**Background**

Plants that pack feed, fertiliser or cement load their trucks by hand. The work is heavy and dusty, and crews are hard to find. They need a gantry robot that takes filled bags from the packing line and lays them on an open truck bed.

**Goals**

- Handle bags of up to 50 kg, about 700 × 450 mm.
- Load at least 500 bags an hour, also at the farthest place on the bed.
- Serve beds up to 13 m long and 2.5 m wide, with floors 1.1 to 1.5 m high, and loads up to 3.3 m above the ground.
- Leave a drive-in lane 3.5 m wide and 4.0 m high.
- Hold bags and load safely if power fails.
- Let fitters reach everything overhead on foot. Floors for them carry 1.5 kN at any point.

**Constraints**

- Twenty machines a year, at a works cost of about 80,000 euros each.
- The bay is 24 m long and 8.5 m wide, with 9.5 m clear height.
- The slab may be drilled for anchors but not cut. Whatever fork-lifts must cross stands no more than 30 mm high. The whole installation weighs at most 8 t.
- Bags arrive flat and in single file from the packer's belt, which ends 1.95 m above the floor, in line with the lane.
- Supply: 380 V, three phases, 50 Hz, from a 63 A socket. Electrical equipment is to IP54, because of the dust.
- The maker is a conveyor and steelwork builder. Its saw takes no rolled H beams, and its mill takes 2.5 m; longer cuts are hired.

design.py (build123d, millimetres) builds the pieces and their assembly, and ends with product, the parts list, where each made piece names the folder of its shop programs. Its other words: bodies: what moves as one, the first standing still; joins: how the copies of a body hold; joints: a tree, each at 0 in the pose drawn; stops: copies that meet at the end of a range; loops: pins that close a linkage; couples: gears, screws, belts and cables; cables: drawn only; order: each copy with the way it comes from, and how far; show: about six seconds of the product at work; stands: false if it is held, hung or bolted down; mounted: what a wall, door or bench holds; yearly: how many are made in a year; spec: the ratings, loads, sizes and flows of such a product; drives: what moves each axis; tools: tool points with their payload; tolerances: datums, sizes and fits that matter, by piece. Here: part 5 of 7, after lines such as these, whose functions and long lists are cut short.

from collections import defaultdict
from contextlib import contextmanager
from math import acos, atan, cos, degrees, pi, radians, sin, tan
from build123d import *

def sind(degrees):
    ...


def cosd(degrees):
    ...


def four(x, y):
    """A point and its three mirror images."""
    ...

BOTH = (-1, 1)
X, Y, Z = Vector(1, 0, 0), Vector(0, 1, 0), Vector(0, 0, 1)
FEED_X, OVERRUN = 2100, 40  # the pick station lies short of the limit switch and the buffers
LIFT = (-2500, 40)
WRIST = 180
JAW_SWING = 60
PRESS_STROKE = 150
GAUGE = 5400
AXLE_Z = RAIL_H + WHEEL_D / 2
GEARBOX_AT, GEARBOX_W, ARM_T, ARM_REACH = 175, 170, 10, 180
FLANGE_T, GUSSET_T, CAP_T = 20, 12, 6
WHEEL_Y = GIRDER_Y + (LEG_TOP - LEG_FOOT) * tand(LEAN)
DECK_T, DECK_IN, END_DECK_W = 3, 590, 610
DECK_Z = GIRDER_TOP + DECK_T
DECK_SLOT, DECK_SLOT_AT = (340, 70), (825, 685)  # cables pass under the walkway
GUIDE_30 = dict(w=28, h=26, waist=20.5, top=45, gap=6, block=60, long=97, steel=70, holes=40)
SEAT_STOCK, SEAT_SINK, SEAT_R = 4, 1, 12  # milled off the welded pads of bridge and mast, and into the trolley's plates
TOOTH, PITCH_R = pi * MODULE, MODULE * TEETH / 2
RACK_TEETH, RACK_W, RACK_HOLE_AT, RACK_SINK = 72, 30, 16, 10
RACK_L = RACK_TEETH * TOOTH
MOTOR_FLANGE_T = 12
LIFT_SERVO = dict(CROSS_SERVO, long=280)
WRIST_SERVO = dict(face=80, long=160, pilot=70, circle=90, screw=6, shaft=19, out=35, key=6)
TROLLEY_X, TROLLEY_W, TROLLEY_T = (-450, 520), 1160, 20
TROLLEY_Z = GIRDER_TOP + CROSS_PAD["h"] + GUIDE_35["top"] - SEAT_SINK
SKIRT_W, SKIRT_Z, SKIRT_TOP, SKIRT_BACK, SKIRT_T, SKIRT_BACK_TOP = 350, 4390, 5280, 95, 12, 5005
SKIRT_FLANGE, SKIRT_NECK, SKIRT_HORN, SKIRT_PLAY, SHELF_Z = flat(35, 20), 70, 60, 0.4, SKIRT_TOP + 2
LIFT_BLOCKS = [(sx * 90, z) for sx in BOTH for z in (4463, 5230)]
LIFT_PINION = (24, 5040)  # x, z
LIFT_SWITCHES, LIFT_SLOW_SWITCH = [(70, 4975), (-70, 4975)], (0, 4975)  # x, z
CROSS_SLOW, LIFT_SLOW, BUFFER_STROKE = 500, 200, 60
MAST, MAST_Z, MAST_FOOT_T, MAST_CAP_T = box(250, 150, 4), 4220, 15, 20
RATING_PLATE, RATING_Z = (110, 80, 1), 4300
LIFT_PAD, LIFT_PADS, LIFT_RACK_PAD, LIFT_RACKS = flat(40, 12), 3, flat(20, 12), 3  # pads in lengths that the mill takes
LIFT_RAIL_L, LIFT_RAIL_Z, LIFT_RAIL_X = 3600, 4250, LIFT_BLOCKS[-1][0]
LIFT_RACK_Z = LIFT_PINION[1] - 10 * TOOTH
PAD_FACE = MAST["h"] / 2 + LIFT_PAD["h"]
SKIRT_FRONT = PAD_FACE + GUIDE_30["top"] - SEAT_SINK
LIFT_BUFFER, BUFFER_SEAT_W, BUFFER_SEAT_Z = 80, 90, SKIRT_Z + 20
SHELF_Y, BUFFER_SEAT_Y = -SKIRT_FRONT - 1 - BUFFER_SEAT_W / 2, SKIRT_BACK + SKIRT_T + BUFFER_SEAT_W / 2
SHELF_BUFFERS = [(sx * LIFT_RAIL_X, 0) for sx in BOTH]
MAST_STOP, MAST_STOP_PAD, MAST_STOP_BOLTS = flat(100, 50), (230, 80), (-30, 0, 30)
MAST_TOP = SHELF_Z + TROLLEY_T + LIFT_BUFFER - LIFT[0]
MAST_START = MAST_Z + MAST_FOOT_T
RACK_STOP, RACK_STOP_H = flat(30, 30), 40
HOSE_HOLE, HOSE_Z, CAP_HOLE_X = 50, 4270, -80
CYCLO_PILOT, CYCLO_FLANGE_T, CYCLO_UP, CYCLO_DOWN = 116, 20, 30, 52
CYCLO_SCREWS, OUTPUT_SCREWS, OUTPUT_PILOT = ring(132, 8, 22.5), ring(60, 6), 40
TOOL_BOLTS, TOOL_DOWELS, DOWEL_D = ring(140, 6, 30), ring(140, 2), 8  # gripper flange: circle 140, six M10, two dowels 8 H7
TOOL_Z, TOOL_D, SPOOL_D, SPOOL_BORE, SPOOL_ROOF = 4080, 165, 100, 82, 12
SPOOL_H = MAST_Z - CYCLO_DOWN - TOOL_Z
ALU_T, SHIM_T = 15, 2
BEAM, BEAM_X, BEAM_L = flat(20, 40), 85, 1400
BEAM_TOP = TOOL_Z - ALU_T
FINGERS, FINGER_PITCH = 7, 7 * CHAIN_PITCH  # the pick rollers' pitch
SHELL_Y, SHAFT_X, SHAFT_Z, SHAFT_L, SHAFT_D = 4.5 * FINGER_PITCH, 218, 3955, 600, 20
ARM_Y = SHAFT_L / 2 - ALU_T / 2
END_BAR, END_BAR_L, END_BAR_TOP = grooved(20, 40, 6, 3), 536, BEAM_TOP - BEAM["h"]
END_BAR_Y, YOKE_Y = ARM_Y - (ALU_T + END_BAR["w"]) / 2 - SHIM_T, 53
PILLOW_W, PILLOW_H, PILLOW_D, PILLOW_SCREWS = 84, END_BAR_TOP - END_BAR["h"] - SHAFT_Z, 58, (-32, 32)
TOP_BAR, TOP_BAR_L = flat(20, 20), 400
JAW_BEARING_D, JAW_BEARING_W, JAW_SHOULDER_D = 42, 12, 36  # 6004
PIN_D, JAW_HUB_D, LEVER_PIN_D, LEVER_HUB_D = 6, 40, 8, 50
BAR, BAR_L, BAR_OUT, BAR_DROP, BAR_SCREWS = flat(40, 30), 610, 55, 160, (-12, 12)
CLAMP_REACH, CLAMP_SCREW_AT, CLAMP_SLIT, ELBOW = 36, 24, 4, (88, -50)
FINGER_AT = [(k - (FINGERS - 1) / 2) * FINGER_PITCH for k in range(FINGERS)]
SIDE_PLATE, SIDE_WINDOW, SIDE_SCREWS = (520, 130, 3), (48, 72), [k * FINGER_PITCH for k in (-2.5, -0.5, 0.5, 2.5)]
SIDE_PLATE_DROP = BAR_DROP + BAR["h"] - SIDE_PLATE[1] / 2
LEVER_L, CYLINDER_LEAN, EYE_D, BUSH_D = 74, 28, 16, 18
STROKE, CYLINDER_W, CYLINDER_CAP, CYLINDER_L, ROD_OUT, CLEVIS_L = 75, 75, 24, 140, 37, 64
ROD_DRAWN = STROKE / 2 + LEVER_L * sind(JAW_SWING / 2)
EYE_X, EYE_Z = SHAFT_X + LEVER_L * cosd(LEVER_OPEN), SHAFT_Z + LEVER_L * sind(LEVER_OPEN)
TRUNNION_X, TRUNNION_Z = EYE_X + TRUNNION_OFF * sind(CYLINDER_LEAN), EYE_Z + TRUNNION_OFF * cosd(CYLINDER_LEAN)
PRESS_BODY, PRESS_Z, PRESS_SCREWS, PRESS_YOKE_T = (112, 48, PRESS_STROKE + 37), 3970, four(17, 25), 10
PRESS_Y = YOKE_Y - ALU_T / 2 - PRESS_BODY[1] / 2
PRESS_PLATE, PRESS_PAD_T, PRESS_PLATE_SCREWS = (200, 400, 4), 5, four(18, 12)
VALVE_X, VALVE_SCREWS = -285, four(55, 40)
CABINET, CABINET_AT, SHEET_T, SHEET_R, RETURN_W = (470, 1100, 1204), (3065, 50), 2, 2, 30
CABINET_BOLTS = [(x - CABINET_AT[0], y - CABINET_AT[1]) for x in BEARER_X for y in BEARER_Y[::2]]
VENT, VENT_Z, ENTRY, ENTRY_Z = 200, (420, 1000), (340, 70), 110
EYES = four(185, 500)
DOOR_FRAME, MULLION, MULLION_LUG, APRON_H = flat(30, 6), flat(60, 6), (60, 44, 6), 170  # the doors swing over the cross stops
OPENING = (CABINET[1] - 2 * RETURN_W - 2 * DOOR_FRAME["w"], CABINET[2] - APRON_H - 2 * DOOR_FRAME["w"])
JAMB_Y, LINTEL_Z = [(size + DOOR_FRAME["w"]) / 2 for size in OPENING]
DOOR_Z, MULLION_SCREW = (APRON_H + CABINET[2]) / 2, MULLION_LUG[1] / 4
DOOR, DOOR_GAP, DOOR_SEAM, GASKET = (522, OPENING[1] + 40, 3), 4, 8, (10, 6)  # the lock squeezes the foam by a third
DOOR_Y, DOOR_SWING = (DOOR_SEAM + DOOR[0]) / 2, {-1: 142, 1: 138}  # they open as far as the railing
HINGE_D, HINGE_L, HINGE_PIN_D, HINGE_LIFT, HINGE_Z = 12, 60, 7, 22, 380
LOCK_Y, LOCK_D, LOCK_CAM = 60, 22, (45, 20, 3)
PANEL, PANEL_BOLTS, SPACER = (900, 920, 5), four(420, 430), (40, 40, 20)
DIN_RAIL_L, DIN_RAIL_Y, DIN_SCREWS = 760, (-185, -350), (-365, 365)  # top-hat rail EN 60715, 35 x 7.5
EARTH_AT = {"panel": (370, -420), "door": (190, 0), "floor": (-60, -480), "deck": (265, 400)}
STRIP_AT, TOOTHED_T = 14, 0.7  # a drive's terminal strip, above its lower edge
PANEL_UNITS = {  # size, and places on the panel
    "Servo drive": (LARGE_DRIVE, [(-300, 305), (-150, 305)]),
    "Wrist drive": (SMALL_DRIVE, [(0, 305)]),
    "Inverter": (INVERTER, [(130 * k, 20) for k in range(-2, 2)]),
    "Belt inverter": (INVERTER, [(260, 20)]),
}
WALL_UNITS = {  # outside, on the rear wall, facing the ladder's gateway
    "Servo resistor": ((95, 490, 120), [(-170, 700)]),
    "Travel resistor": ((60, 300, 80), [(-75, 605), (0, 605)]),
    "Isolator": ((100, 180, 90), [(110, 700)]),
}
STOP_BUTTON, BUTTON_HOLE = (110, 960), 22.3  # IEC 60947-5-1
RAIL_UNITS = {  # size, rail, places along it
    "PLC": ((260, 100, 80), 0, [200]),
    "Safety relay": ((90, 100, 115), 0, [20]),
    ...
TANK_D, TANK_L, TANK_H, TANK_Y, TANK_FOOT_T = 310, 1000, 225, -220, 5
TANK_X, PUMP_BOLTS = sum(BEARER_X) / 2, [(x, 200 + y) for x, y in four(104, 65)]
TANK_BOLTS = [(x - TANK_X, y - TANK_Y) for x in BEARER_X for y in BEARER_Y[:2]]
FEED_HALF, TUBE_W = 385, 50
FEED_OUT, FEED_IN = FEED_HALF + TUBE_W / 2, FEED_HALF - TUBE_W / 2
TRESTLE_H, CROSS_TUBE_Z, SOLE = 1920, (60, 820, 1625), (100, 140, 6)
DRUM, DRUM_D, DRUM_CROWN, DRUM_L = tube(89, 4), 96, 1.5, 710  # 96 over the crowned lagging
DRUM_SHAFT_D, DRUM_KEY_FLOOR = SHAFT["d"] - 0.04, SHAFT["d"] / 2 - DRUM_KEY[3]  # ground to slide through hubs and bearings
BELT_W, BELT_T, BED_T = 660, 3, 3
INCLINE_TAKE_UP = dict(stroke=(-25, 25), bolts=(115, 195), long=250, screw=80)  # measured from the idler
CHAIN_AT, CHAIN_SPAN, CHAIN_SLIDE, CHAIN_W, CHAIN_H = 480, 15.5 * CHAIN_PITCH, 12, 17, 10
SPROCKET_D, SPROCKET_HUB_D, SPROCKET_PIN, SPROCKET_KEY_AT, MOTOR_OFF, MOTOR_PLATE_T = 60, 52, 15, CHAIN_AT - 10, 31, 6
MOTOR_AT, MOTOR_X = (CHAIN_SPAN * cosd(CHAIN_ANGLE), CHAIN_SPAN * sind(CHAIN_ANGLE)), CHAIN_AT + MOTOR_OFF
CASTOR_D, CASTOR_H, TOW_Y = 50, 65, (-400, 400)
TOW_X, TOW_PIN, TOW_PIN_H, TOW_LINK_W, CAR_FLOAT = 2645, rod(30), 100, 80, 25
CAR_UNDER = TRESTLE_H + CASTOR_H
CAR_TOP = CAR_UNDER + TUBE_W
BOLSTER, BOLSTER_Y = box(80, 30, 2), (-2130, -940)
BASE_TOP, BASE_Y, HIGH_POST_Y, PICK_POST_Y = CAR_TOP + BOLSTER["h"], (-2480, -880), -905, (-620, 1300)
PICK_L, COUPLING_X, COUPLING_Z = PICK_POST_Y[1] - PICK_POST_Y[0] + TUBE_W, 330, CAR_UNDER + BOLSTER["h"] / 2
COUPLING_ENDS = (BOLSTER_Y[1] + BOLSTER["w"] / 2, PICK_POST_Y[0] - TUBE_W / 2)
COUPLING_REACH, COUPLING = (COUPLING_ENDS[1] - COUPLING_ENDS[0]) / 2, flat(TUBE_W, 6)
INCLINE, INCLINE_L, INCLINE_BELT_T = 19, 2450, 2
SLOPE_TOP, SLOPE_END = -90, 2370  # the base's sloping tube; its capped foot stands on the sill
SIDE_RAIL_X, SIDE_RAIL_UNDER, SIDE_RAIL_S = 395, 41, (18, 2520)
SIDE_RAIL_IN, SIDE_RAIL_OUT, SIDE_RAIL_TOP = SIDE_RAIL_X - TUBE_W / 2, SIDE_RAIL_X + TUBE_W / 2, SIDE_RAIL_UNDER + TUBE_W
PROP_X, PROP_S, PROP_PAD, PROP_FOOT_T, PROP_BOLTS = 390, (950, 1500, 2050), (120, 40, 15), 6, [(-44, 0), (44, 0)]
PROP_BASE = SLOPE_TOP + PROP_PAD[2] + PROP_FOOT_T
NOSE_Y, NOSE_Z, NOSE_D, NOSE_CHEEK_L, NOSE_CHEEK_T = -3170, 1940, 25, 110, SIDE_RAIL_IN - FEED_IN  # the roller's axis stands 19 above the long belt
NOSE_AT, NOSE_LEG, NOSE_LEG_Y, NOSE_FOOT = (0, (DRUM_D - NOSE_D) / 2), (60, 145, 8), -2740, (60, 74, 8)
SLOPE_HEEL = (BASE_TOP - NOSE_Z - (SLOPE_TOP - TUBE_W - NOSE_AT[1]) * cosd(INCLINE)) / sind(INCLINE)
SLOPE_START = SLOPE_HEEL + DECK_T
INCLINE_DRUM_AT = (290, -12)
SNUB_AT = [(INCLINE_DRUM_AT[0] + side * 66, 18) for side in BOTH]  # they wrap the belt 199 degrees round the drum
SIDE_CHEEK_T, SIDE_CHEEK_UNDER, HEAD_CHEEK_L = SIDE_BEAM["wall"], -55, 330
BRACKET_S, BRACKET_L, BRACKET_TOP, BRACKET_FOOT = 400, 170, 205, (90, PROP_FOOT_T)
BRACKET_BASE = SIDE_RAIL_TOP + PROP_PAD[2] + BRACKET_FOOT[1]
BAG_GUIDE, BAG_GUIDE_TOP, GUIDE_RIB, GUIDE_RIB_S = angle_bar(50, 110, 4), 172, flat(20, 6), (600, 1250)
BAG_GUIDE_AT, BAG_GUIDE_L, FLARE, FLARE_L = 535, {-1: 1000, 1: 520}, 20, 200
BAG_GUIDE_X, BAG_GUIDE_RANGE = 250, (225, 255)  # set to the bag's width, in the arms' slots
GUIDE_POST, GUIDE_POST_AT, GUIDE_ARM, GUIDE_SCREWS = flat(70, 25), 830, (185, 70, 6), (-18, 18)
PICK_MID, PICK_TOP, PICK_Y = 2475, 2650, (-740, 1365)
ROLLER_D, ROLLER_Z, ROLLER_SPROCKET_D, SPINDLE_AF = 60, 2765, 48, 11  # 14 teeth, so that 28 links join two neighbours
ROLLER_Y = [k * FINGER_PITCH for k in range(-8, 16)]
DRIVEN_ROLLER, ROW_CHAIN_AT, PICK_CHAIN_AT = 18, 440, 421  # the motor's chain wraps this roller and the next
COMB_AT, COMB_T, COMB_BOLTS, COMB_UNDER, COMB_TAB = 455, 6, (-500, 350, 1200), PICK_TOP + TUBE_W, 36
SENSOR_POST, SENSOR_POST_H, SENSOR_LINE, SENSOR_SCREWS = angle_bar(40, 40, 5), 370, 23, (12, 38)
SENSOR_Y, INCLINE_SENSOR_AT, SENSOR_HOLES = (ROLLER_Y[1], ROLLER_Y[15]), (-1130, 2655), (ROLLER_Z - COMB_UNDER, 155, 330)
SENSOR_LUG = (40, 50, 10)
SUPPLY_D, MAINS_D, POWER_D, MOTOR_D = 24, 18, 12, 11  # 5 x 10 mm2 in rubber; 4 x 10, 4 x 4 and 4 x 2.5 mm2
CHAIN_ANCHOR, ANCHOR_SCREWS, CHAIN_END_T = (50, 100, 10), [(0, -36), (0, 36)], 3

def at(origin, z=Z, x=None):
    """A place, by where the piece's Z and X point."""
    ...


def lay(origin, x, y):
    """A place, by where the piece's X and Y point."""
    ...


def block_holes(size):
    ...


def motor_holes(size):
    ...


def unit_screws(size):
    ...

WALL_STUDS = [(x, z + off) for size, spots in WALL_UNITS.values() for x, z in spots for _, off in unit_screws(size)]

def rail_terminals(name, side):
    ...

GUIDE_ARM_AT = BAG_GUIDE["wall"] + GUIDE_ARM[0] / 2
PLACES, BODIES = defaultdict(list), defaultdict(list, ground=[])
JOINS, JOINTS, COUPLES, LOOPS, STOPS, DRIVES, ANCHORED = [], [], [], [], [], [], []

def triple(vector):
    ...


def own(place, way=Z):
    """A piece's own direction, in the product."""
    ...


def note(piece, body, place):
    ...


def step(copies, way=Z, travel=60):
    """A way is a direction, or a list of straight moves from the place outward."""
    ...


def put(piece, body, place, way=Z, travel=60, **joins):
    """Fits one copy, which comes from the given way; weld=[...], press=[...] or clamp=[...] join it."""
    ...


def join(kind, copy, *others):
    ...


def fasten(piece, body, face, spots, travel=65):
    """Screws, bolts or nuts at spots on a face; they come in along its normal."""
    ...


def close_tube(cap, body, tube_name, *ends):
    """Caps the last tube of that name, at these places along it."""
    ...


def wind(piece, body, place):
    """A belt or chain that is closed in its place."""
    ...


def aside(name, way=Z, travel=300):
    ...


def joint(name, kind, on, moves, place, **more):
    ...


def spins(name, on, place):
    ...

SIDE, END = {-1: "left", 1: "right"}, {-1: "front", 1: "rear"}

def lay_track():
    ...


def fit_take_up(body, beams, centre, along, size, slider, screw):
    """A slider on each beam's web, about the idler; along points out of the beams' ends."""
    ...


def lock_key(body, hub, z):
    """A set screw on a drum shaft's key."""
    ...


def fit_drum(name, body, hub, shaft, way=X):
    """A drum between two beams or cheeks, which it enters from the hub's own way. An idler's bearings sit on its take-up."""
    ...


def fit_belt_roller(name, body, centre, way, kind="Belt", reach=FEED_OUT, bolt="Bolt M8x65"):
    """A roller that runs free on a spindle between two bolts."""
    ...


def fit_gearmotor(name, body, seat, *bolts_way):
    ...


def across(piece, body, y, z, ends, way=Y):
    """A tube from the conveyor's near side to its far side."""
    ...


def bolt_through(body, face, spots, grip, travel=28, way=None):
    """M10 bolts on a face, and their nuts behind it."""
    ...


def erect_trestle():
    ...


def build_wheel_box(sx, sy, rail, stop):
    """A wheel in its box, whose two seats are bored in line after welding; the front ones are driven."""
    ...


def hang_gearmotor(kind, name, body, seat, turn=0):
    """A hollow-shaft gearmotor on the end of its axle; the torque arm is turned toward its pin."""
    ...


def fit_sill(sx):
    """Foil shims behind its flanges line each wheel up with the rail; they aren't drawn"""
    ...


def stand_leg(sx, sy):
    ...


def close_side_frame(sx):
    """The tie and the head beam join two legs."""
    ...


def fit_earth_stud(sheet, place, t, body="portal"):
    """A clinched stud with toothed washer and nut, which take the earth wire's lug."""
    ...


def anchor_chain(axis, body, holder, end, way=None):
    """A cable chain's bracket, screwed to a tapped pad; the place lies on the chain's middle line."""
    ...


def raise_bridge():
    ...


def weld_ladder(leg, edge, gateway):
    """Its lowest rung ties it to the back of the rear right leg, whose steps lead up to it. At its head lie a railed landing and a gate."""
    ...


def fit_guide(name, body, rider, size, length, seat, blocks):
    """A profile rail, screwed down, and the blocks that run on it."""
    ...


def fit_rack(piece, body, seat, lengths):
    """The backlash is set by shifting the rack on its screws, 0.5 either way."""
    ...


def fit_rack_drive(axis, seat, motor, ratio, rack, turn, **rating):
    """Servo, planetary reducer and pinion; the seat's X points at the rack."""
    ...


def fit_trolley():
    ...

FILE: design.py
def lower_mast():
    pad_y, middle = PAD_FACE - LIFT_PAD["h"] / 2, LIFT_RAIL_Z + LIFT_RAIL_L / 2
    rack_x, stop_z = LIFT_PINION[0] - PITCH_R, BUFFER_SEAT_Z - LIFT_BUFFER - LIFT[1] - MAST_STOP["h"] / 2
    with aside("mast", [Y * 2 * SEAT_SINK, Z * 1900]):
        mast = put("Mast", "mast", Pos(0, 0, MAST_START))
        face = put("Mast face", "mast", lay((0, (MAST["wall"] - MAST["h"]) / 2, MAST_START), X, Z), -Y, weld=[mast])
        foot = put("Mast foot", "mast", Pos(0, 0, MAST_Z + MAST_FOOT_T / 2), -Z, weld=[mast, face])
        cap = put("Mast cap", "mast", Pos(0, 0, MAST_TOP + MAST_CAP_T / 2), weld=[mast, face])
        for k in range(LIFT_RACKS):
            put("Lift rack pad", "mast", at((rack_x - RACK_HOLE_AT, -pad_y, LIFT_RACK_Z + k * RACK_L), Z, -X), -Y, weld=[face])
        put("Rack stop", "mast", at((rack_x - RACK_HOLE_AT, -MAST["h"] / 2, LIFT_RACK_Z + LIFT_RACKS * RACK_L + RACK_STOP["h"] / 2), -Y, X), -Y, weld=[face])
        put("Mast stop pad", "mast", lay((0, pad_y, stop_z), X, Z), Y, weld=[mast, foot])
        for sx, reach, (x, z) in zip(BOTH, LIFT, LIFT_SWITCHES):
            for k in range(LIFT_PADS):
                put("Lift rail pad", "mast", at((sx * LIFT_RAIL_X, -pad_y, LIFT_RAIL_Z + k * LIFT_RAIL_L / LIFT_PADS), Z, -X), -Y, weld=[face])
            put("Switch flag", "mast", lay((x, pad_y, z - reach), X, Z), Y, weld=[mast])
            put("Lift flag", "mast", lay((LIFT_SLOW_SWITCH[0], pad_y, LIFT_SLOW_SWITCH[1] - reach + sx * (LIFT_SLOW - BUFFER_STROKE) / 2), Z, X), Y, weld=[mast])
        anchor_chain("Lift", "mast", cap, at((CAP_HOLE_X, 0, MAST_TOP + MAST_CAP_T + CHAIN_ANCHOR[0] / 2), -X, Z), Z)
        put("Rating plate", "mast", lay((0, -(MAST["h"] + RATING_PLATE[2]) / 2, RATING_Z), X, Z), -Y, glue=[face])
        for sx in BOTH:
            fit_guide("Lift", "mast", "trolley", GUIDE_30, LIFT_RAIL_L, at((sx * LIFT_RAIL_X, -PAD_FACE, middle), -Y, -Z), [middle - z for _, z in LIFT_BLOCKS[:2]])
        rack = fit_rack("Lift rack", "mast", at((rack_x, -PAD_FACE, LIFT_RACK_Z + LIFT_RACKS * RACK_L), -Y, -Z), LIFT_RACKS)
    outside = -SKIRT_FRONT - TROLLEY_T
    for x, z in LIFT_BLOCKS:
        fasten("Screw M8x30", "trolley", at((x, outside, z), -Y, X), block_holes(GUIDE_30))
    stop = put("Mast stop", "mast", at((0, PAD_FACE + MAST_STOP["w"] / 2, stop_z), X, Y), Y)
    fasten("Screw M12x110", "mast", at((0, PAD_FACE + MAST_STOP["w"], stop_z), Y, X), [(x, 0) for x in MAST_STOP_BOLTS], 120)
    upper = fasten("Lift buffer", "trolley", Pos(0, SHELF_Y, SHELF_Z + TROLLEY_T), SHELF_BUFFERS, 25)
    lower = put("Lift buffer", "trolley", at((0, BUFFER_SEAT_Y, BUFFER_SEAT_Z), -Z), [Z * -25, Y * 200])
    fasten("Lift switch", "trolley", at((0, SKIRT_BACK + SKIRT_T, 0), Y, -X), [*LIFT_SWITCHES, LIFT_SLOW_SWITCH])
    joint("lift", "slide", "trolley", "mast", Pos(0, 0, TROLLEY_Z), range=list(LIFT))
    STOPS.append({"joint": "lift", "at": LIFT[0], "between": [cap, upper[0]]})
    STOPS.append({"joint": "lift", "at": LIFT[1], "between": [stop, lower]})
    # The reducer's 230 and 368 N m on a radius of 40. Mast, gripper and two bags weigh 3,750 N, and the brake holds 12,500.
    fit_rack_drive("lift", at((LIFT_PINION[0], outside, LIFT_PINION[1]), -Y, -X), LIFT_SERVO, 10, rack, -1, rated=5750, peak=9200, speed=1200)


def fit_wrist():
    seat, flange = Pos(0, 0, MAST_Z), Pos(0, 0, MAST_Z + CYCLO_UP)
    with aside("wrist drive", -Z, 220):
        _, output, gear = step([note("Wrist reducer", "mast", seat), note("Wrist output", "gripper", seat), note("Wrist input", "wrist rotor", seat)])
        servo = step([note("Wrist servo", "mast", flange), note("Wrist rotor", "wrist rotor", flange)])
        fasten("Screw M6x25", "mast", flange * Pos(0, 0, MOTOR_FLANGE_T), motor_holes(WRIST_SERVO))
    fasten("Screw M6x30", "mast", at((0, 0, MAST_Z - CYCLO_FLANGE_T), -Z, X), CYCLO_SCREWS)
    put("Conduit gland", "mast", at((-MAST["w"] / 2, 0, HOSE_Z), -X), -X, clamp=["Mast-1"])
    put("Wrist flange", "gripper", Pos(0, 0, TOOL_Z), -Z)
    fasten("Screw M8x25", "gripper", at((0, 0, TOOL_Z + SPOOL_H - SPOOL_ROOF), -Z, X), OUTPUT_SCREWS, 110)
    joint("wrist", "hinge", "mast", "gripper", seat, range=[-WRIST, WRIST])
    spins("wrist rotor", "mast", seat)
    COUPLES.append({"follows": "wrist rotor", "drive": "wrist", "ratio": 81, "between": [gear, output], "unit": True})
    DRIVES.append({"joint": "wrist", "by": servo, "rated": 150, "peak": 410, "speed": 180, "brake": True})  # 2.39 N m x 81 x 0.8


def jaw_place(sx, sy):
    """A jaw's own frame, swung open."""
    return lay((sx * SHAFT_X, sy * SHELL_Y, SHAFT_Z), X * sx, Z) * Rot(0, 0, JAW_SWING)


def pin_hub(name, jaw, z, shaft, hub, pin="Cross pin", length=JAW_HUB_D):
    put(pin, name, jaw * at((-length / 2, 0, z), X), own(jaw, -X), press=[shaft, hub])

def build_clamshell(sy):
    names, shafts = {sx: f"{END[sy]} {SIDE[sx]} jaw" for sx in BOTH}, {}
    for side in BOTH:
        y = sy * SHELL_Y + side * END_BAR_Y
        for sx in BOTH:
            name, jaw, face = names[sx], jaw_place(sx, sy), lay((sx * SHAFT_X, y, SHAFT_Z), X * -side, Z)
            pillow = put("Pillow block", "gripper", face, Y * side)
            if side < 0:
                shafts[sx] = put("Jaw shaft", name, jaw, Y)
                lever = put("Jaw lever", name, jaw, Y, 320)
                pin_hub(name, jaw, 0, shafts[sx], lever, "Lever pin", LEVER_HUB_D)
                put("Eye bush", name, at((sx * EYE_X, sy * SHELL_Y - ALU_T / 2, EYE_Z), Y), Y, press=[lever])
            seat = face * Pos(0, 0, END_BAR["w"] / 2 - JAW_BEARING_W)
            inner, outer = step([note("Jaw bearing inner", name, seat), note("Jaw bearing outer", "gripper", seat)], Y * side)
            join("press", outer, pillow)
            join("press", inner, shafts[sx])
        put("End bar", "gripper", at((0, y, END_BAR_TOP - END_BAR["h"] / 2), X, Y))
        fasten("Screw M8x55", "gripper", Pos(0, y, END_BAR_TOP), [(sx * SHAFT_X + x, 0) for sx in BOTH for x in PILLOW_SCREWS])
    for sx in BOTH:
        name, jaw = names[sx], jaw_place(sx, sy)
        for side in BOTH:
            put("Shim", name, jaw * Pos(0, 0, side * (ARM_Y - (ALU_T + SHIM_T) / 2) - SHIM_T / 2), own(jaw) * side)
            pin_hub(name, jaw * Rot(0, 0, -90), side * ARM_Y, shafts[sx], put("Jaw arm", name, jaw * Pos(0, 0, side * ARM_Y), own(jaw) * side))
        fasten("Screw M6x35", name, jaw * at((-CLAMP_SCREW_AT, -JAW_HUB_D / 2, 0), -Y, X), [(0, side * ARM_Y) for side in BOTH], 40)
        bar = jaw * Pos(BAR_OUT, -BAR_DROP - BAR["h"] / 2, 0)
        holder = put("Finger bar", name, bar, own(jaw, -Y))
        fasten("Screw M6x40", name, bar * at((0, -BAR["h"] / 2, 0), -Y, X), [(x, side * ARM_Y) for x in BAR_SCREWS for side in BOTH])
        for z in FINGER_AT:
            finger = put("Finger", name, jaw * Pos(BAR_OUT, 0, z), own(jaw, -Y))
            put("Finger pin", name, bar * at((-BAR["w"] / 2, 0, z), X), own(jaw, X), press=[holder, finger])
        put("Side plate", name, jaw * lay((BAR_OUT - (BAR["w"] + SIDE_PLATE[2]) / 2, -SIDE_PLATE_DROP, 0), Z, Y), own(jaw, -X))
        fasten("Button screw", name, bar * at((-BAR["w"] / 2 - SIDE_PLATE[2], 0, 0), -X, Z), [(z, 0) for z in SIDE_SCREWS])
        joint(name, "hinge", "gripper", name, jaw * Rot(180, 0, 0), range=[0, JAW_SWING])


def fit_yoke(sy, side):
    face = lay((0, sy * SHELL_Y + side * YOKE_Y, BEAM_TOP), X, Z)
    with aside(f"{END[side]} yoke of the {END[sy]} clamshell", Y * side, 40):
        yoke = put("Cylinder yoke", "gripper", face)
        for sx in BOTH:
            put("Trunnion bush", "gripper", face * Pos(sx * TRUNNION_X, TRUNNION_Z - BEAM_TOP, -ALU_T / 2), Y * side, press=[yoke])


def fit_cylinders(sy):
    """Two jaw cylinders and the hold-down, between a pair of yokes."""
    y, press, clevises = sy * SHELL_Y, f"{END[sy]} hold-down", {}
    with aside(f"{END[sy]} cylinders", travel=160):
        fit_yoke(sy, 1)
        seat = Pos(0, y + PRESS_Y, PRESS_Z)
        unit = step([note("Press cylinder", "gripper", seat), note("Press ram", press, seat)], -Y)
        fasten("Screw M6x25", "gripper", at((0, y + YOKE_Y + ALU_T / 2, BEAM_TOP), Y, X), PRESS_SCREWS)
        joint(press, "slide", "gripper", press, at(seat.position, -Z), range=[0, PRESS_STROKE])
        DRIVES.append({"joint": press, "by": unit, "rated": 360, "peak": 480, "speed": 300})
        for sx in BOTH:
            jaw, barrel, piston = (f"{END[sy]} {SIDE[sx]} {part}" for part in ("jaw", "cylinder", "piston"))
            trunnion, down = Vector(sx * TRUNNION_X, y, TRUNNION_Z), Vector(-sx * sind(CYLINDER_LEAN), 0, -cosd(CYLINDER_LEAN))
            front = at(trunnion + down * CYLINDER_CAP / 2, down, (Y * sx).cross(down))
            unit = step([note("Jaw cylinder", barrel, front), note("Jaw piston", piston, front * Pos(0, 0, ROD_DRAWN))], -Y)
            clevises[sx] = put("Rod clevis", piston, front * Pos(0, 0, ROD_DRAWN + ROD_OUT), down, 35)
            joint(barrel, "hinge", "gripper", barrel, at(trunnion, Y * sx), range=[-6, 6])  # it rocks 3.8 degrees as the lever swings
            joint(piston, "slide", barrel, piston, at(trunnion, -down), range=[0, 2 * ROD_DRAWN - STROKE])
            LOOPS.append({"between": [piston, jaw], "at": [sx * EYE_X, y, EYE_Z], "axis": [0, 1, 0]})
            # It pulls the jaw shut with 1,680 N at 6 bar; half a bag, the hold-down and both accelerations ask 90 N m.
            DRIVES.append({"joint": jaw, "by": unit, "rated": 107, "peak": 124, "speed": 120})
        fit_yoke(sy, -1)
    fasten("Screw M8x55", "gripper", at((0, y, BEAM_TOP - BEAM["h"]), -Z, X), four(BEAM_X, YOKE_Y))
    for sx in BOTH:
        put("Clevis pin", f"{END[sy]} {SIDE[sx]} piston", at((sx * EYE_X, y, EYE_Z), -Y), -Y, clamp=[clevises[sx]])
    sole = PRESS_Z - PRESS_YOKE_T - PRESS_PLATE[2]
    shoe = put("Press plate", press, Pos(0, y, sole + PRESS_PLATE[2] / 2), -Z)
    put("Press pad", press, Pos(0, y, sole - PRESS_PAD_T / 2), -Z, glue=[shoe])
    fasten("Button screw", press, at((0, y + PRESS_Y, sole), -Z, X), PRESS_PLATE_SCREWS)


def fit_gripper():
    with aside("gripper", -Z):
        top = put("Gripper plate", "gripper", Pos(0, 0, TOOL_Z - ALU_T / 2))
        for x, y in TOOL_DOWELS:
            put("Dowel", "gripper", Pos(x, y, TOOL_Z - 12), press=[top])
        for sx in BOTH:
            put("Gripper beam", "gripper", at((sx * BEAM_X, -BEAM_L / 2, BEAM_TOP - BEAM["h"] / 2), Y, X), -Z)
        fasten("Screw M8x55", "gripper", at((0, 0, BEAM_TOP - BEAM["h"]), -Z, X), four(BEAM_X, BEAM_X))
        put("Valve terminal", "gripper", Pos(VALVE_X, 0, TOOL_Z))
        fasten("Screw M6x25", "gripper", at((VALVE_X, 0, BEAM_TOP), -Z, X), VALVE_SCREWS)
        for sy in BOTH:
            with aside(f"{END[sy]} clamshell", -Z):
                build_clamshell(sy)
            fasten("Screw M8x55", "gripper", Pos(0, sy * SHELL_Y, BEAM_TOP), four(BEAM_X, END_BAR_Y))
            end = Vector(0, sy * (BEAM_L + TOP_BAR["h"]) / 2, BEAM_TOP - TOP_BAR["w"] / 2)
            put("Top bar", "gripper", at(end - X * TOP_BAR_L / 2, X, Z), Y * sy)
            fasten("Screw M6x30", "gripper", at(end, Y * sy, X), [(sx * BEAM_X, 0, TOP_BAR["h"] / 2) for sx in BOTH])
            fit_cylinders(sy)
    for x, y in TOOL_BOLTS:  # under the wrist's reducer
        put("Bolt M10x30", "gripper", Pos(x, y, TOOL_Z + ALU_T), [Z * 50, Vector(x, y) * 1.9, Z * 100, Y * 12 * y])


CABINET_FLOOR = Pos(*CABINET_AT, DECK_Z + DECK_T)
PANEL_FACE = CABINET_FLOOR * lay((CABINET[0] / 2 - SHEET_T - SPACER[2] - PANEL[2], 0, DOOR_Z), -Y, Z)


def fit_panel():
    with aside("panel", -X, 500):
        panel = put("Mounting panel", "portal", PANEL_FACE * Pos(0, 0, -PANEL[2] / 2))
        fit_earth_stud(panel, PANEL_FACE * Pos(*EARTH_AT["panel"], -PANEL[2]), PANEL[2])
        for piece, (size, spots) in PANEL_UNITS.items():
            fasten(piece, "portal", PANEL_FACE, spots)
            fasten("Screw M5x10", "portal", PANEL_FACE, [(x, y + off, 4) for x, y in spots for _, off in unit_screws(size)])
        rails = fasten("DIN rail", "portal", PANEL_FACE, [(0, y) for y in DIN_RAIL_Y])
        fasten("Screw M5x8", "portal", PANEL_FACE, [(x, y, 1) for x in DIN_SCREWS for y in DIN_RAIL_Y])
        for piece, (_, k, spots) in RAIL_UNITS.items():
            join("clamp", rails[k], *fasten(piece, "portal", PANEL_FACE, [(x, DIN_RAIL_Y[k]) for x in spots]))
    fasten("Bolt M8x20", "portal", PANEL_FACE, PANEL_BOLTS, 500)


def hang_door(sy, front, shell, mullion):
    name, lock = f"{END[sy]} door", f"{END[sy]} lock"
    outside = front * at((sy * DOOR_Y, 0, -DOOR_GAP - DOOR[2]), Z, X * sy)
    pin, seat = (front * Pos(sy * (DOOR_Y + (DOOR[0] + HINGE_D) / 2), 0, -HINGE_D / 2)).position, outside * at((LOCK_Y - DOOR_Y, 0, 0), -Z, -X)
    with aside(name, [X * -60, Z * 1300]):
        door = put("Cabinet door", name, outside * Pos(0, 0, DOOR[2] / 2))
        for z in (-HINGE_Z, HINGE_Z):
            foot, head = step([note("Hinge foot", "portal", Pos(pin + Z * z)), note("Hinge head", name, Pos(pin + Z * z))], Y * sy)
            join("weld", head, door)
            join("weld", shell, foot)
        fit_earth_stud(door, outside * Pos(*EARTH_AT["door"]), DOOR[2], name)
        put("Door gasket", name, outside * Pos(0, 0, DOOR[2]), X, glue=[door])
        barrel, handle = step([note("Lock barrel", name, seat), note("Lock handle", lock, at(seat.position, -X, -Z))], -X)
        join("clamp", barrel, door)
    cam = put("Lock cam", lock, seat, X, 20)
    joint(lock, "hinge", name, lock, at(seat.position, X * sy), range=[0, 90], holds_by=[barrel, handle])
    joint(name, "hinge", "portal", name, at(pin, Z * -sy), range=[0, DOOR_SWING[sy]], after={lock: 90}, holds_by=[cam, mullion])


def fit_cabinet():
    deep, wide, high = CABINET
    base, rear = CABINET_FLOOR, CABINET_FLOOR * lay((0, wide / 2, 0), -X, Z)
    front = base * lay((-deep / 2, 0, DOOR_Z), Y, Z)  # its Z points inward
    with aside("cabinet", travel=1300):
        floor = put("Cabinet floor", "portal", base * Pos(0, 0, -DECK_T / 2))
        fit_earth_stud(floor, base * Pos(*EARTH_AT["floor"], -DECK_T), DECK_T)
        shell = put("Cabinet shell", "portal", base, weld=[floor])
        for spot in WALL_STUDS:
            put("Wall stud", "portal", rear * Pos(*spot, -SHEET_T), -Y, 20, press=[shell])
        for spot in PANEL_BOLTS:
            put("Spacer block", "portal", PANEL_FACE * Pos(*spot, -PANEL[2] - SPACER[2] / 2), -X, weld=[shell])
        roof = put("Cabinet roof", "portal", base * Pos(0, 0, high + DECK_T / 2), weld=[shell])
        apron = put("Cabinet apron", "portal", front * Pos(0, APRON_H / 2 - DOOR_Z, SHEET_T / 2), -X, weld=[floor, shell])
        for side, sheet in zip(BOTH, (apron, roof)):
            lintel = put("Cabinet lintel", "portal", front * at((RETURN_W - wide / 2, side * LINTEL_Z, DOOR_FRAME["h"] / 2), X, Y), -X, weld=[sheet])
            put("Cabinet jamb", "portal", front * at((side * JAMB_Y, -OPENING[1] / 2, DOOR_FRAME["h"] / 2), Y, X), -X, weld=[shell])
            lug = front * at((0, side * OPENING[1] / 2, DOOR_FRAME["h"] + MULLION_LUG[2] / 2), Z, X * -side)
            put("Mullion lug", "portal", lug, [Z * -side * MULLION_LUG[1], X * -60], weld=[lintel])
        fasten("Eye bolt", "portal", base * Pos(0, 0, high + DECK_T), EYES)
        fasten("Nut M12", "portal", base * at((0, 0, high), -Z, X), EYES)
        for piece, z in zip(("Filter fan", "Outlet filter"), VENT_Z):
            put(piece, "portal", base * at((0, -wide / 2, z), -Y, X), -Y, 90, clamp=[shell])
        put("Cable entry", "portal", base * at((0, wide / 2, ENTRY_Z), Y, X), Y, clamp=[shell])
    fasten("Bolt M10x20", "portal", base, CABINET_BOLTS)
    fit_panel()
    for piece, (_, spots) in WALL_UNITS.items():
        fasten(piece, "portal", rear, spots)
    step([note("Nut M6", "portal", rear * Pos(*spot, 4)) for spot in WALL_STUDS], [Y * 150, Z * 1500])
    put("Stop button", "portal", rear * Pos(*STOP_BUTTON), Y, clamp=[shell])
    mullion = put("Mullion", "portal", front * at((0, -OPENING[1] / 2, MULLION["h"] / 2), Y, X), -X)
    fasten("Button screw", "portal", front * Rot(180, 0, 0), [(0, side * (OPENING[1] / 2 - MULLION_SCREW)) for side in BOTH])
    for sy in BOTH:
        hang_door(sy, front, shell, mullion)


def fit_compressor():
    seat = Pos(-TANK_X, TANK_Y, DECK_Z)
    saddle = seat * Pos(0, 0, TANK_H + TANK_D / 2 + 20)
    with aside("compressor", travel=1300):
        step([note("Compressor", "portal", seat), note("Compressor pump", "portal", saddle)])
        fasten("Bolt M10x20", "portal", saddle * Pos(0, 0, TANK_FOOT_T), PUMP_BOLTS)
    fasten("Bolt M10x20", "portal", seat * Pos(0, 0, TANK_FOOT_T), TANK_BOLTS, 25)
    put("Dump valve", "portal", seat * at((0, TANK_L / 2, TANK_H), Y, Z), Y)


UPHILL, OFF_BELT = Vector(0, cosd(INCLINE), sind(INCLINE)), Vector(0, -sind(INCLINE), cosd(INCLINE))


def on_incline(s, h, x=0):
    return Vector(FEED_X + x, NOSE_Y, NOSE_Z) + UPHILL * s + OFF_BELT * (h - NOSE_AT[1])


def fit_castor(holder, sx, y):
    name, axle = f"castor {len(PLACES['Castor fork']) + 1}", Vector(FEED_X + sx * FEED_HALF, y, TRESTLE_H + CASTOR_D / 2)
    fork, _ = step([note("Castor fork", "car", Pos(axle)), note("Castor wheel", name, at(axle - X * 12, X))], -Z)
    join("weld", fork, holder)
    spins(name, "car", at(axle, -X))


def weld_couplings(holder, sy):
    """The lugs of base and pick station lie one over the other."""
    for sx in BOTH:
        put("Coupling lug", "car", at((FEED_X + sx * COUPLING_X, COUPLING_ENDS[sy > 0], COUPLING_Z - sy * COUPLING["h"] / 2), Y * -sy, X), Y * -sy, weld=[holder])


def weld_pick_stand(motor):
    sills, posts, tops = [], defaultdict(list), []
    for sx in BOTH:
        x, front, out = FEED_X + sx * FEED_HALF, PICK_POST_Y[0] - TUBE_W / 2, X * sx
        sills.append(put("Pick beam", "car", at((x, front, CAR_TOP - TUBE_W / 2), Y, X)))
        close_tube("Frame cap", "car", "Pick beam", 0, PICK_L)
        for y in PICK_POST_Y:
            posts[y].append(put("Pick post", "car", Pos(x, y, CAR_TOP), weld=sills[-1:]))
            fit_castor(sills[-1], sx, y)
        pair = [posts[y][-1] for y in PICK_POST_Y]
        rail = put("Pick rail", "car", at((x, front + TUBE_W, PICK_MID), Y, X), out, weld=pair)
        tops.append(put("Pick beam", "car", at((x, front, PICK_TOP + TUBE_W / 2), Y, X), weld=pair))
        close_tube("Frame cap", "car", "Pick beam", 0, PICK_L)
        for y in COMB_BOLTS:
            put("Comb spacer", "car", at((FEED_X + sx * FEED_OUT, y, PICK_TOP + TUBE_W / 2), out), out, weld=tops[-1:])
        if sx < 0:
            put("Pick motor plate", "car", lay(motor - X * MOTOR_PLATE_T / 2, Y, Z), out, weld=[rail, tops[-1]])
    for y in PICK_POST_Y[::-1]:
        across("Cross tube", "car", y, PICK_TOP + TUBE_W / 2, tops, Z)
        across("Cross tube", "car", y, PICK_MID, posts[y])
        lowest = across("Cross tube", "car", y, CAR_TOP - TUBE_W / 2, sills, Z)
    weld_couplings(lowest, 1)
    for y in TOW_Y:
        put("Tow link", "car", Pos(TOW_X, y, CAR_TOP - TUBE_W / 2), X, weld=sills[-1:])


def weld_base():
    """Two triangles on two bolsters."""
    bolsters, sills, posts = [], [], []
    for y in BOLSTER_Y:
        bolsters.append(put("Bolster", "car", at((FEED_X - FEED_OUT, y, COUPLING_Z), X, Y)))
        close_tube("Bolster cap", "car", "Bolster", 0, 2 * FEED_OUT)
    for sx in BOTH:
        x = FEED_X + sx * FEED_HALF
        sills.append(put("Car sill", "car", at((x, BASE_Y[0], BASE_TOP - TUBE_W / 2), Y, X), weld=bolsters))
        close_tube("Frame cap", "car", "Car sill", 0, BASE_Y[1] - BASE_Y[0])
        posts.append(put("High post", "car", at((x, HIGH_POST_Y, BASE_TOP), Z, Y), weld=sills[-1:]))
        with aside(f"{SIDE[sx]} sloping tube"):
            slope = put("Car brace", "car", at(on_incline(SLOPE_START, SLOPE_TOP - TUBE_W / 2, sx * FEED_HALF), UPHILL, OFF_BELT))
            heel, _ = close_tube("Frame cap", "car", "Car brace", 0, SLOPE_END - SLOPE_START)
        join("weld", slope, posts[-1])
        put("Base wedge", "car", lay(on_incline(SLOPE_HEEL, SLOPE_TOP - TUBE_W, sx * (FEED_HALF + FLANGE_T / 2)), UPHILL, OFF_BELT), -Y, weld=[heel, sills[-1]])
        for s in PROP_S:
            put("Prop pad", "car", at(on_incline(s, SLOPE_TOP + PROP_PAD[2] / 2, sx * PROP_X), OFF_BELT, UPHILL), OFF_BELT, weld=[slope])
        for bolster, y in zip(bolsters, BOLSTER_Y):
            fit_castor(bolster, sx, y)
    across("Cross tube", "car", BASE_Y[0] + TUBE_W / 2, BASE_TOP - TUBE_W / 2, sills, Z)
    across("Cross tube", "car", HIGH_POST_Y, PICK_MID, posts)
    weld_couplings(bolsters[-1], -1)


def weld_incline():
    """The bed lies between two raised side rails, which stand on the base by six props."""
    rails, heads = [], []
    for sx in BOTH:
        out = X * sx
        rail = put("Side rail", "car", at(on_incline(SIDE_RAIL_S[0], SIDE_RAIL_UNDER + TUBE_W / 2, sx * SIDE_RAIL_X), UPHILL, OFF_BELT))
        close_tube("Frame cap", "car", "Side rail", 0, SIDE_RAIL_S[1] - SIDE_RAIL_S[0])
        put("Nose cheek", "car", lay(on_incline(0, 0, sx * (FEED_IN + NOSE_CHEEK_T / 2)), UPHILL, OFF_BELT), -out, weld=[rail])
        cheeks = [put(piece, "car", lay(on_incline(0, 0, sx * (FEED_OUT - SIDE_CHEEK_T / 2)), UPHILL, OFF_BELT), -OFF_BELT, weld=[rail])
                  for piece in ("Drum cheek", "Head cheek")]
        for s in PROP_S:
            prop = put("Prop", "car", at(on_incline(s, PROP_BASE, sx * PROP_X), Z, Y), -Z, weld=[rail])
            put("Prop foot", "car", at(on_incline(s, PROP_BASE - PROP_FOOT_T / 2, sx * PROP_X), OFF_BELT, UPHILL), -OFF_BELT, weld=[prop])
        leg = put("Nose leg", "car", lay((FEED_X + sx * (SIDE_RAIL_OUT + NOSE_LEG[2] / 2), NOSE_LEG_Y, CAR_UNDER + NOSE_LEG[1] / 2), Y, Z), out, weld=[rail])
        fit_castor(put("Nose foot", "car", Pos(FEED_X + sx * (SIDE_RAIL_OUT - NOSE_FOOT[0] / 2), NOSE_LEG_Y, CAR_UNDER + NOSE_FOOT[2] / 2), -Z, weld=[leg]), sx, NOSE_LEG_Y)
        put("Guide post", "car", at(on_incline(GUIDE_POST_AT, SIDE_RAIL_TOP, sx * SIDE_RAIL_X), OFF_BELT, UPHILL), OFF_BELT, weld=[rail])
        rails.append(rail)
        heads.append(cheeks[-1])
    y, z = INCLINE_SENSOR_AT
    put("Sensor lug", "car", lay((FEED_X - SIDE_RAIL_OUT - SENSOR_LUG[2] / 2, y, z + SENSOR_LUG[1] / 2), Y, Z), -X, weld=rails[:1])
    put("Prop pad", "car", at(on_incline(BRACKET_S, SIDE_RAIL_TOP + PROP_PAD[2] / 2, SIDE_RAIL_X), OFF_BELT, UPHILL), OFF_BELT, weld=rails[1:])
    return heads, put("Incline bed", "car", at(on_incline(0, (DRUM_D - BED_T) / 2), OFF_BELT, X), OFF_BELT, 140, weld=rails)


def fit_motor_bracket():
    with aside("motor bracket", OFF_BELT, 150):
        foot = put("Bracket foot", "car", at(on_incline(BRACKET_S, BRACKET_BASE - BRACKET_FOOT[1] / 2, SIDE_RAIL_IN + BRACKET_FOOT[0] / 2), OFF_BELT, UPHILL))
        gussets = [put("Bracket gusset", "car", lay(on_incline(BRACKET_S + side * (BRACKET_L - MOTOR_PLATE_T) / 2, BRACKET_BASE, SIDE_RAIL_IN), X, OFF_BELT),
                       OFF_BELT, weld=[foot]) for side in BOTH]
        put("Motor bracket", "car", lay(on_incline(0, 0, MOTOR_X - MOTOR_PLATE_T / 2), UPHILL, OFF_BELT), X, weld=gussets)
    fasten("Bolt M10x20", "car", at(on_incline(BRACKET_S, BRACKET_BASE, SIDE_RAIL_X), OFF_BELT, UPHILL), PROP_BOLTS)


def fit_sensor_post(x, y, z, holes):
    """On the conveyor's near side; its sensors look across the bags' way."""
    face = at((FEED_X - x - SENSOR_POST["wall"], y, z), -X, Z)
    put("Sensor post", "car", at((FEED_X - x, y - SENSOR_LINE, z), Z, Y), -X)
    fasten("Button screw", "car", face, [(up, 0) for up in SENSOR_SCREWS])
    fasten("Bag sensor", "car", face, [(up, 0) for up in holes])


def fit_incline(cheeks, bed):
    """The drive drum lies in the return run, so that the nose can be thin. Two bags ask 610 N, and the drum pulls 940."""
    name, centre, top = "incline drum", on_incline(*INCLINE_DRUM_AT), on_incline(INCLINE_L, 0)
    hub, span = at(centre, X, UPHILL), UPHILL * MOTOR_AT[0] + OFF_BELT * MOTOR_AT[1]
    fit_take_up("car", cheeks, top, UPHILL, INCLINE_TAKE_UP, "Take up plate", "Jack screw")
    driven = fit_drum(name, "car", hub, "Drum shaft", -Y)
    idler = fit_drum("incline idler", "car", at(top, X, UPHILL), "Idler shaft")
    put("Drum key", name, hub * Pos(DRUM_KEY_FLOOR, 0, SPROCKET_KEY_AT), UPHILL)
    sprocket = put("Drum sprocket", name, hub * Pos(0, 0, CHAIN_AT), X)
    lock_key(name, hub, CHAIN_AT - SPROCKET_PIN)
    rollers = {"nose roller": fit_belt_roller("nose roller", "car", on_incline(*NOSE_AT), -UPHILL, "Nose", SIDE_RAIL_IN, "Bolt M8x20")}
    for k, spot in enumerate(SNUB_AT, 1):
        for sx in BOTH:
            put("Roller spacer", "car", at(on_incline(*spot, sx * FEED_IN), X * sx), X * -sx)
        rollers[f"snub roller {k}"] = fit_belt_roller(f"snub roller {k}", "car", on_incline(*spot), -OFF_BELT)
    belt = wind("Incline belt", "car", at(on_incline(0, 0), X, UPHILL))
    join("rests", belt, bed)  # it slides over the bed, taut round its rollers
    fit_motor_bracket()
    output = fit_gearmotor("incline", "car", at(centre + X * MOTOR_X + span, X, UPHILL), OFF_BELT * 200)
    chain = wind("Drum chain", "car", at(centre + X * CHAIN_AT, X, span))
    COUPLES.append({"follows": name, "drive": "incline", "between": [sprocket, output], "belt": chain})
    COUPLES.extend({"follows": led, "drive": name, "between": [roller, driven], "belt": belt, "crossed": "snub" in led} for led, roller in rollers.items())
    COUPLES.append({"follows": "incline idler", "drive": name, "between": [idler, driven], "belt": belt})


def fit_bag_guide(sx):
    """Its flare gathers the bag from the belt's edge; a rib stiffens the long one."""
    out, level = X * sx, BAG_GUIDE_TOP - BAG_GUIDE["wall"]
    knee = at(on_incline(BAG_GUIDE_AT, BAG_GUIDE_TOP, sx * BAG_GUIDE_X), UPHILL * sx, out)
    with aside(f"{SIDE[sx]} bag guide", OFF_BELT):
        guide = put("Short bag guide" if sx > 0 else "Long bag guide", "car", knee * Pos(0, 0, -BAG_GUIDE_L[sx] * (sx < 0)))
        put("Guide flare", "car", knee * Rot(0, -sx * FLARE, 0) * Pos(0, 0, -FLARE_L * (sx > 0)), -UPHILL, weld=[guide])
        put("Guide arm", "car", at(on_incline(GUIDE_POST_AT, level - GUIDE_ARM[2] / 2, sx * (BAG_GUIDE_X + GUIDE_ARM_AT)), OFF_BELT, out), out, weld=[guide])
        if sx < 0:
            put("Guide rib", "car", at(on_incline(GUIDE_RIB_S[0], level - 35, sx * (BAG_GUIDE_X + BAG_GUIDE["wall"] + GUIDE_RIB["w"] / 2)), UPHILL, X), -OFF_BELT, 30, weld=[guide])
    fasten("Bolt M10x20", "car", at(on_incline(GUIDE_POST_AT, level, sx * SIDE_RAIL_X), OFF_BELT, UPHILL), [(s, 0) for s in GUIDE_SCREWS])


def fit_rollers(motor):
    combs = {sx: lay((FEED_X + sx * (COMB_AT + COMB_T / 2), 0, ROLLER_Z), Y, Z) for sx in BOTH}
    faces = {sx: at((FEED_X + sx * (COMB_AT + COMB_T), 0, PICK_TOP + TUBE_W / 2), X * sx, Y) for sx in BOTH}
    output = fit_gearmotor("rollers", "car", at(motor, X, -Y))
    put("Roller comb", "car", combs[1], X)
    fasten("Bolt M8x20", "car", faces[1], [(y, 0) for y in COMB_BOLTS])
    rollers = []
    for k, y in enumerate(ROLLER_Y, 1):
        axle = at((FEED_X, y, ROLLER_Z), X, Y)
        rollers.append(step([note("Roller spindle", "car", axle), note("Pick roller", f"roller {k}", axle)], -X, 15)[1])
        spins(f"roller {k}", "car", at(axle.position, -X))
    chain = wind("Pick chain", "car", at((FEED_X - PICK_CHAIN_AT, ROLLER_Y[DRIVEN_ROLLER], ROLLER_Z), X, Y))
    COUPLES.extend({"follows": f"roller {k + 1}", "drive": "rollers", "between": [rollers[k], output], "belt": chain} for k in (DRIVEN_ROLLER, DRIVEN_ROLLER + 1))
    for k in [*range(DRIVEN_ROLLER)[::-1], *range(DRIVEN_ROLLER + 1, len(rollers) - 1)]:  # a loop from each roller to the next, on alternate sprockets
        chain = wind("Roller chain", "car", at((FEED_X - (ROW_CHAIN_AT if k % 2 else PICK_CHAIN_AT), ROLLER_Y[k], ROLLER_Z), X, Y))
        led, leader = (k, k + 1) if k < DRIVEN_ROLLER else (k + 1, k)
        COUPLES.append({"follows": f"roller {led + 1}", "drive": f"roller {leader + 1}", "between": [rollers[led], rollers[leader]], "belt": chain})
    put("Roller comb", "car", combs[-1], -X)
    fasten("Bolt M8x20", "car", faces[-1], [(y, 0) for y in COMB_BOLTS])
    for y, holes in zip(SENSOR_Y, (SENSOR_HOLES[1:], SENSOR_HOLES[1:2])):
        fit_sensor_post(COMB_AT + COMB_T, y, COMB_UNDER, holes)


def set_feeder_car():
    """Incline and pick station ride on the trestle, towed by two upright pins on the right tie."""
    motor = Vector(FEED_X - PICK_CHAIN_AT + MOTOR_OFF, ROLLER_Y[DRIVEN_ROLLER] + FINGER_PITCH / 2, ROLLER_Z - CHAIN_SPAN)
    with aside("pick station", [Z * 55, X * -1300]):
        weld_pick_stand(motor)
        fit_rollers(motor)
    with aside("incline on its base", [Z * 5, Y * -150, Z * 50, X * -1300]):
        weld_base()
        with aside("incline", OFF_BELT):
            fit_incline(*weld_incline())
        for sx in BOTH:
            fasten("Bolt M10x20", "car", at(on_incline(0, PROP_BASE, sx * PROP_X), OFF_BELT, UPHILL), [(s + along, 0) for s in PROP_S for along, _ in PROP_BOLTS], 25)
            fit_bag_guide(sx)
        fit_sensor_post(SIDE_RAIL_OUT + SENSOR_LUG[2], *INCLINE_SENSOR_AT, SENSOR_HOLES[:1])
    bolt_through("car", Pos(FEED_X, sum(COUPLING_ENDS) / 2, COUPLING_Z + COUPLING["h"]), [(sx * COUPLING_X, 0) for sx in BOTH], 2 * COUPLING["h"])
    joint("car float", "slide", "portal", "car", Pos(TOW_X, TOW_Y[0], CAR_TOP - TUBE_W / 2), range=[0, CAR_FLOAT], lifts_off=True)


def erect():
    rails, stops = lay_track()
    legs = {}
    for sx in BOTH:
        for sy in BOTH:
            build_wheel_box(sx, sy, rails[sx], stops[sx, sy])
        fit_sill(sx)
        for sy in BOTH:
            legs[sx, sy] = stand_leg(sx, sy)
        close_side_frame(sx)
        hang_gearmotor("Travel", f"front {SIDE[sx]} wheel", "portal", at((sx * (GAUGE / 2 + GEARBOX_AT), -WHEEL_Y, AXLE_Z), X * sx, Z))
    weld_ladder(legs[1, 1], *raise_bridge())
    fit_trolley()
    lower_mast()
    fit_wrist()
    fit_gripper()
    fit_cabinet()
    fit_compressor()
    erect_trestle()
    set_feeder_car()
    DRIVES.insert(0, {"joint": "travel", "by": ["Travel gearmotor-1", "Travel sleeve-1"], "rated": 4100, "peak": 8200, "speed": 500, "brake": True})


# ---------------------------------------------------------------- cables and hoses

CABLES, ENTRY_LANES, TROUGH_LANES, DECK_LANES = [], [], [], []


def route(d, *way, bend=None, finish="black rubber"):
    """A cable through corners, which are rounded; a body's name holds for the points after it."""
    corners = []
    for item in way:
        if isinstance(item, str):
            body = item
        else:
            corners.append((body, Vector(item)))
    runs = [b - a for (_, a), (_, b) in zip(corners, corners[1:])]
    room = [run.length * (0.9 if k in (0, len(runs) - 1) else 0.48) for k, run in enumerate(runs)]
    stations = [(*corners[0], runs[0])]
    for k, (body, point) in enumerate(corners[1:-1]):
        cut = min(bend or 8 * d, room[k], room[k + 1])
        stations += [(body, point + run.normalized() * cut * side, run) for side, run in zip(BOTH, runs[k:k + 2])]
    stations.append((*corners[-1], runs[-1]))
    CABLES.append({"d": d, "finish": finish, "through": [[body, triple(point), triple(run.normalized())] for body, point, run in stations]})


def spot_on(piece, copy, spot):
    return (PLACES[piece][copy] * Pos(spot)).position


def plug(piece, copy, spot, way=Z, lead=70):
    """The last two points of a cable that ends on a piece."""
    return [spot_on(piece, copy, Vector(spot) + way * lead), spot_on(piece, copy, spot)]


def terminal(piece, k, copy=0, side=-1):
    if piece in RAIL_UNITS:
        return spot_on(piece, copy, rail_terminals(piece, side)[k])
    if piece in WALL_UNITS:  # two glands underneath
        w, h, deep = WALL_UNITS[piece][0]
        return spot_on(piece, copy, ((0.35 - 0.3 * k) * w, -h / 2, 0.8 * deep))
    w, h, deep = PANEL_UNITS[piece][0]  # mains, motor, encoder, bus, DC link, safe torque off, switches
    return spot_on(piece, copy, ((k - 3) * w / 9, STRIP_AT - h / 2, deep))


def lane(taken, d):
    """Cables lie side by side; this is the next free place."""
    taken.append(d + 1)
    return sum(taken) - d / 2


def from_cabinet(d, start, y, x=None):
    """Out through the entry frame: in the next free place, or at x in its upper row."""
    z = DECK_Z + DECK_T + ENTRY_Z + (MAINS_D if x else 0)
    x = x or CABINET_AT[0] - ENTRY[0] / 2 + 10 + lane(ENTRY_LANES, d)
    front = min(x, PANEL_FACE.position.X - 270)
    return ["portal", start, Vector(front, start.Y, start.Z), Vector(front, start.Y, z), Vector(x, CABINET_AT[1] + CABINET[1] / 2 - 90, z), Vector(x, y, z)]


def to_wall(d, start, end):
    route(d, *from_cabinet(d, start, end.Y, min(end.X, CABINET_AT[0] + ENTRY[0] / 2 - 15)), end - Z * 150, end, bend=3 * MAINS_D)

def under_deck(d, start, z):
    """Down through the slot beside the cabinet, so that the walkway stays clear."""
    out = from_cabinet(d, start, DECK_SLOT_AT[1])
    return [*out, Vector(out[-1].X, out[-1].Y, z)]
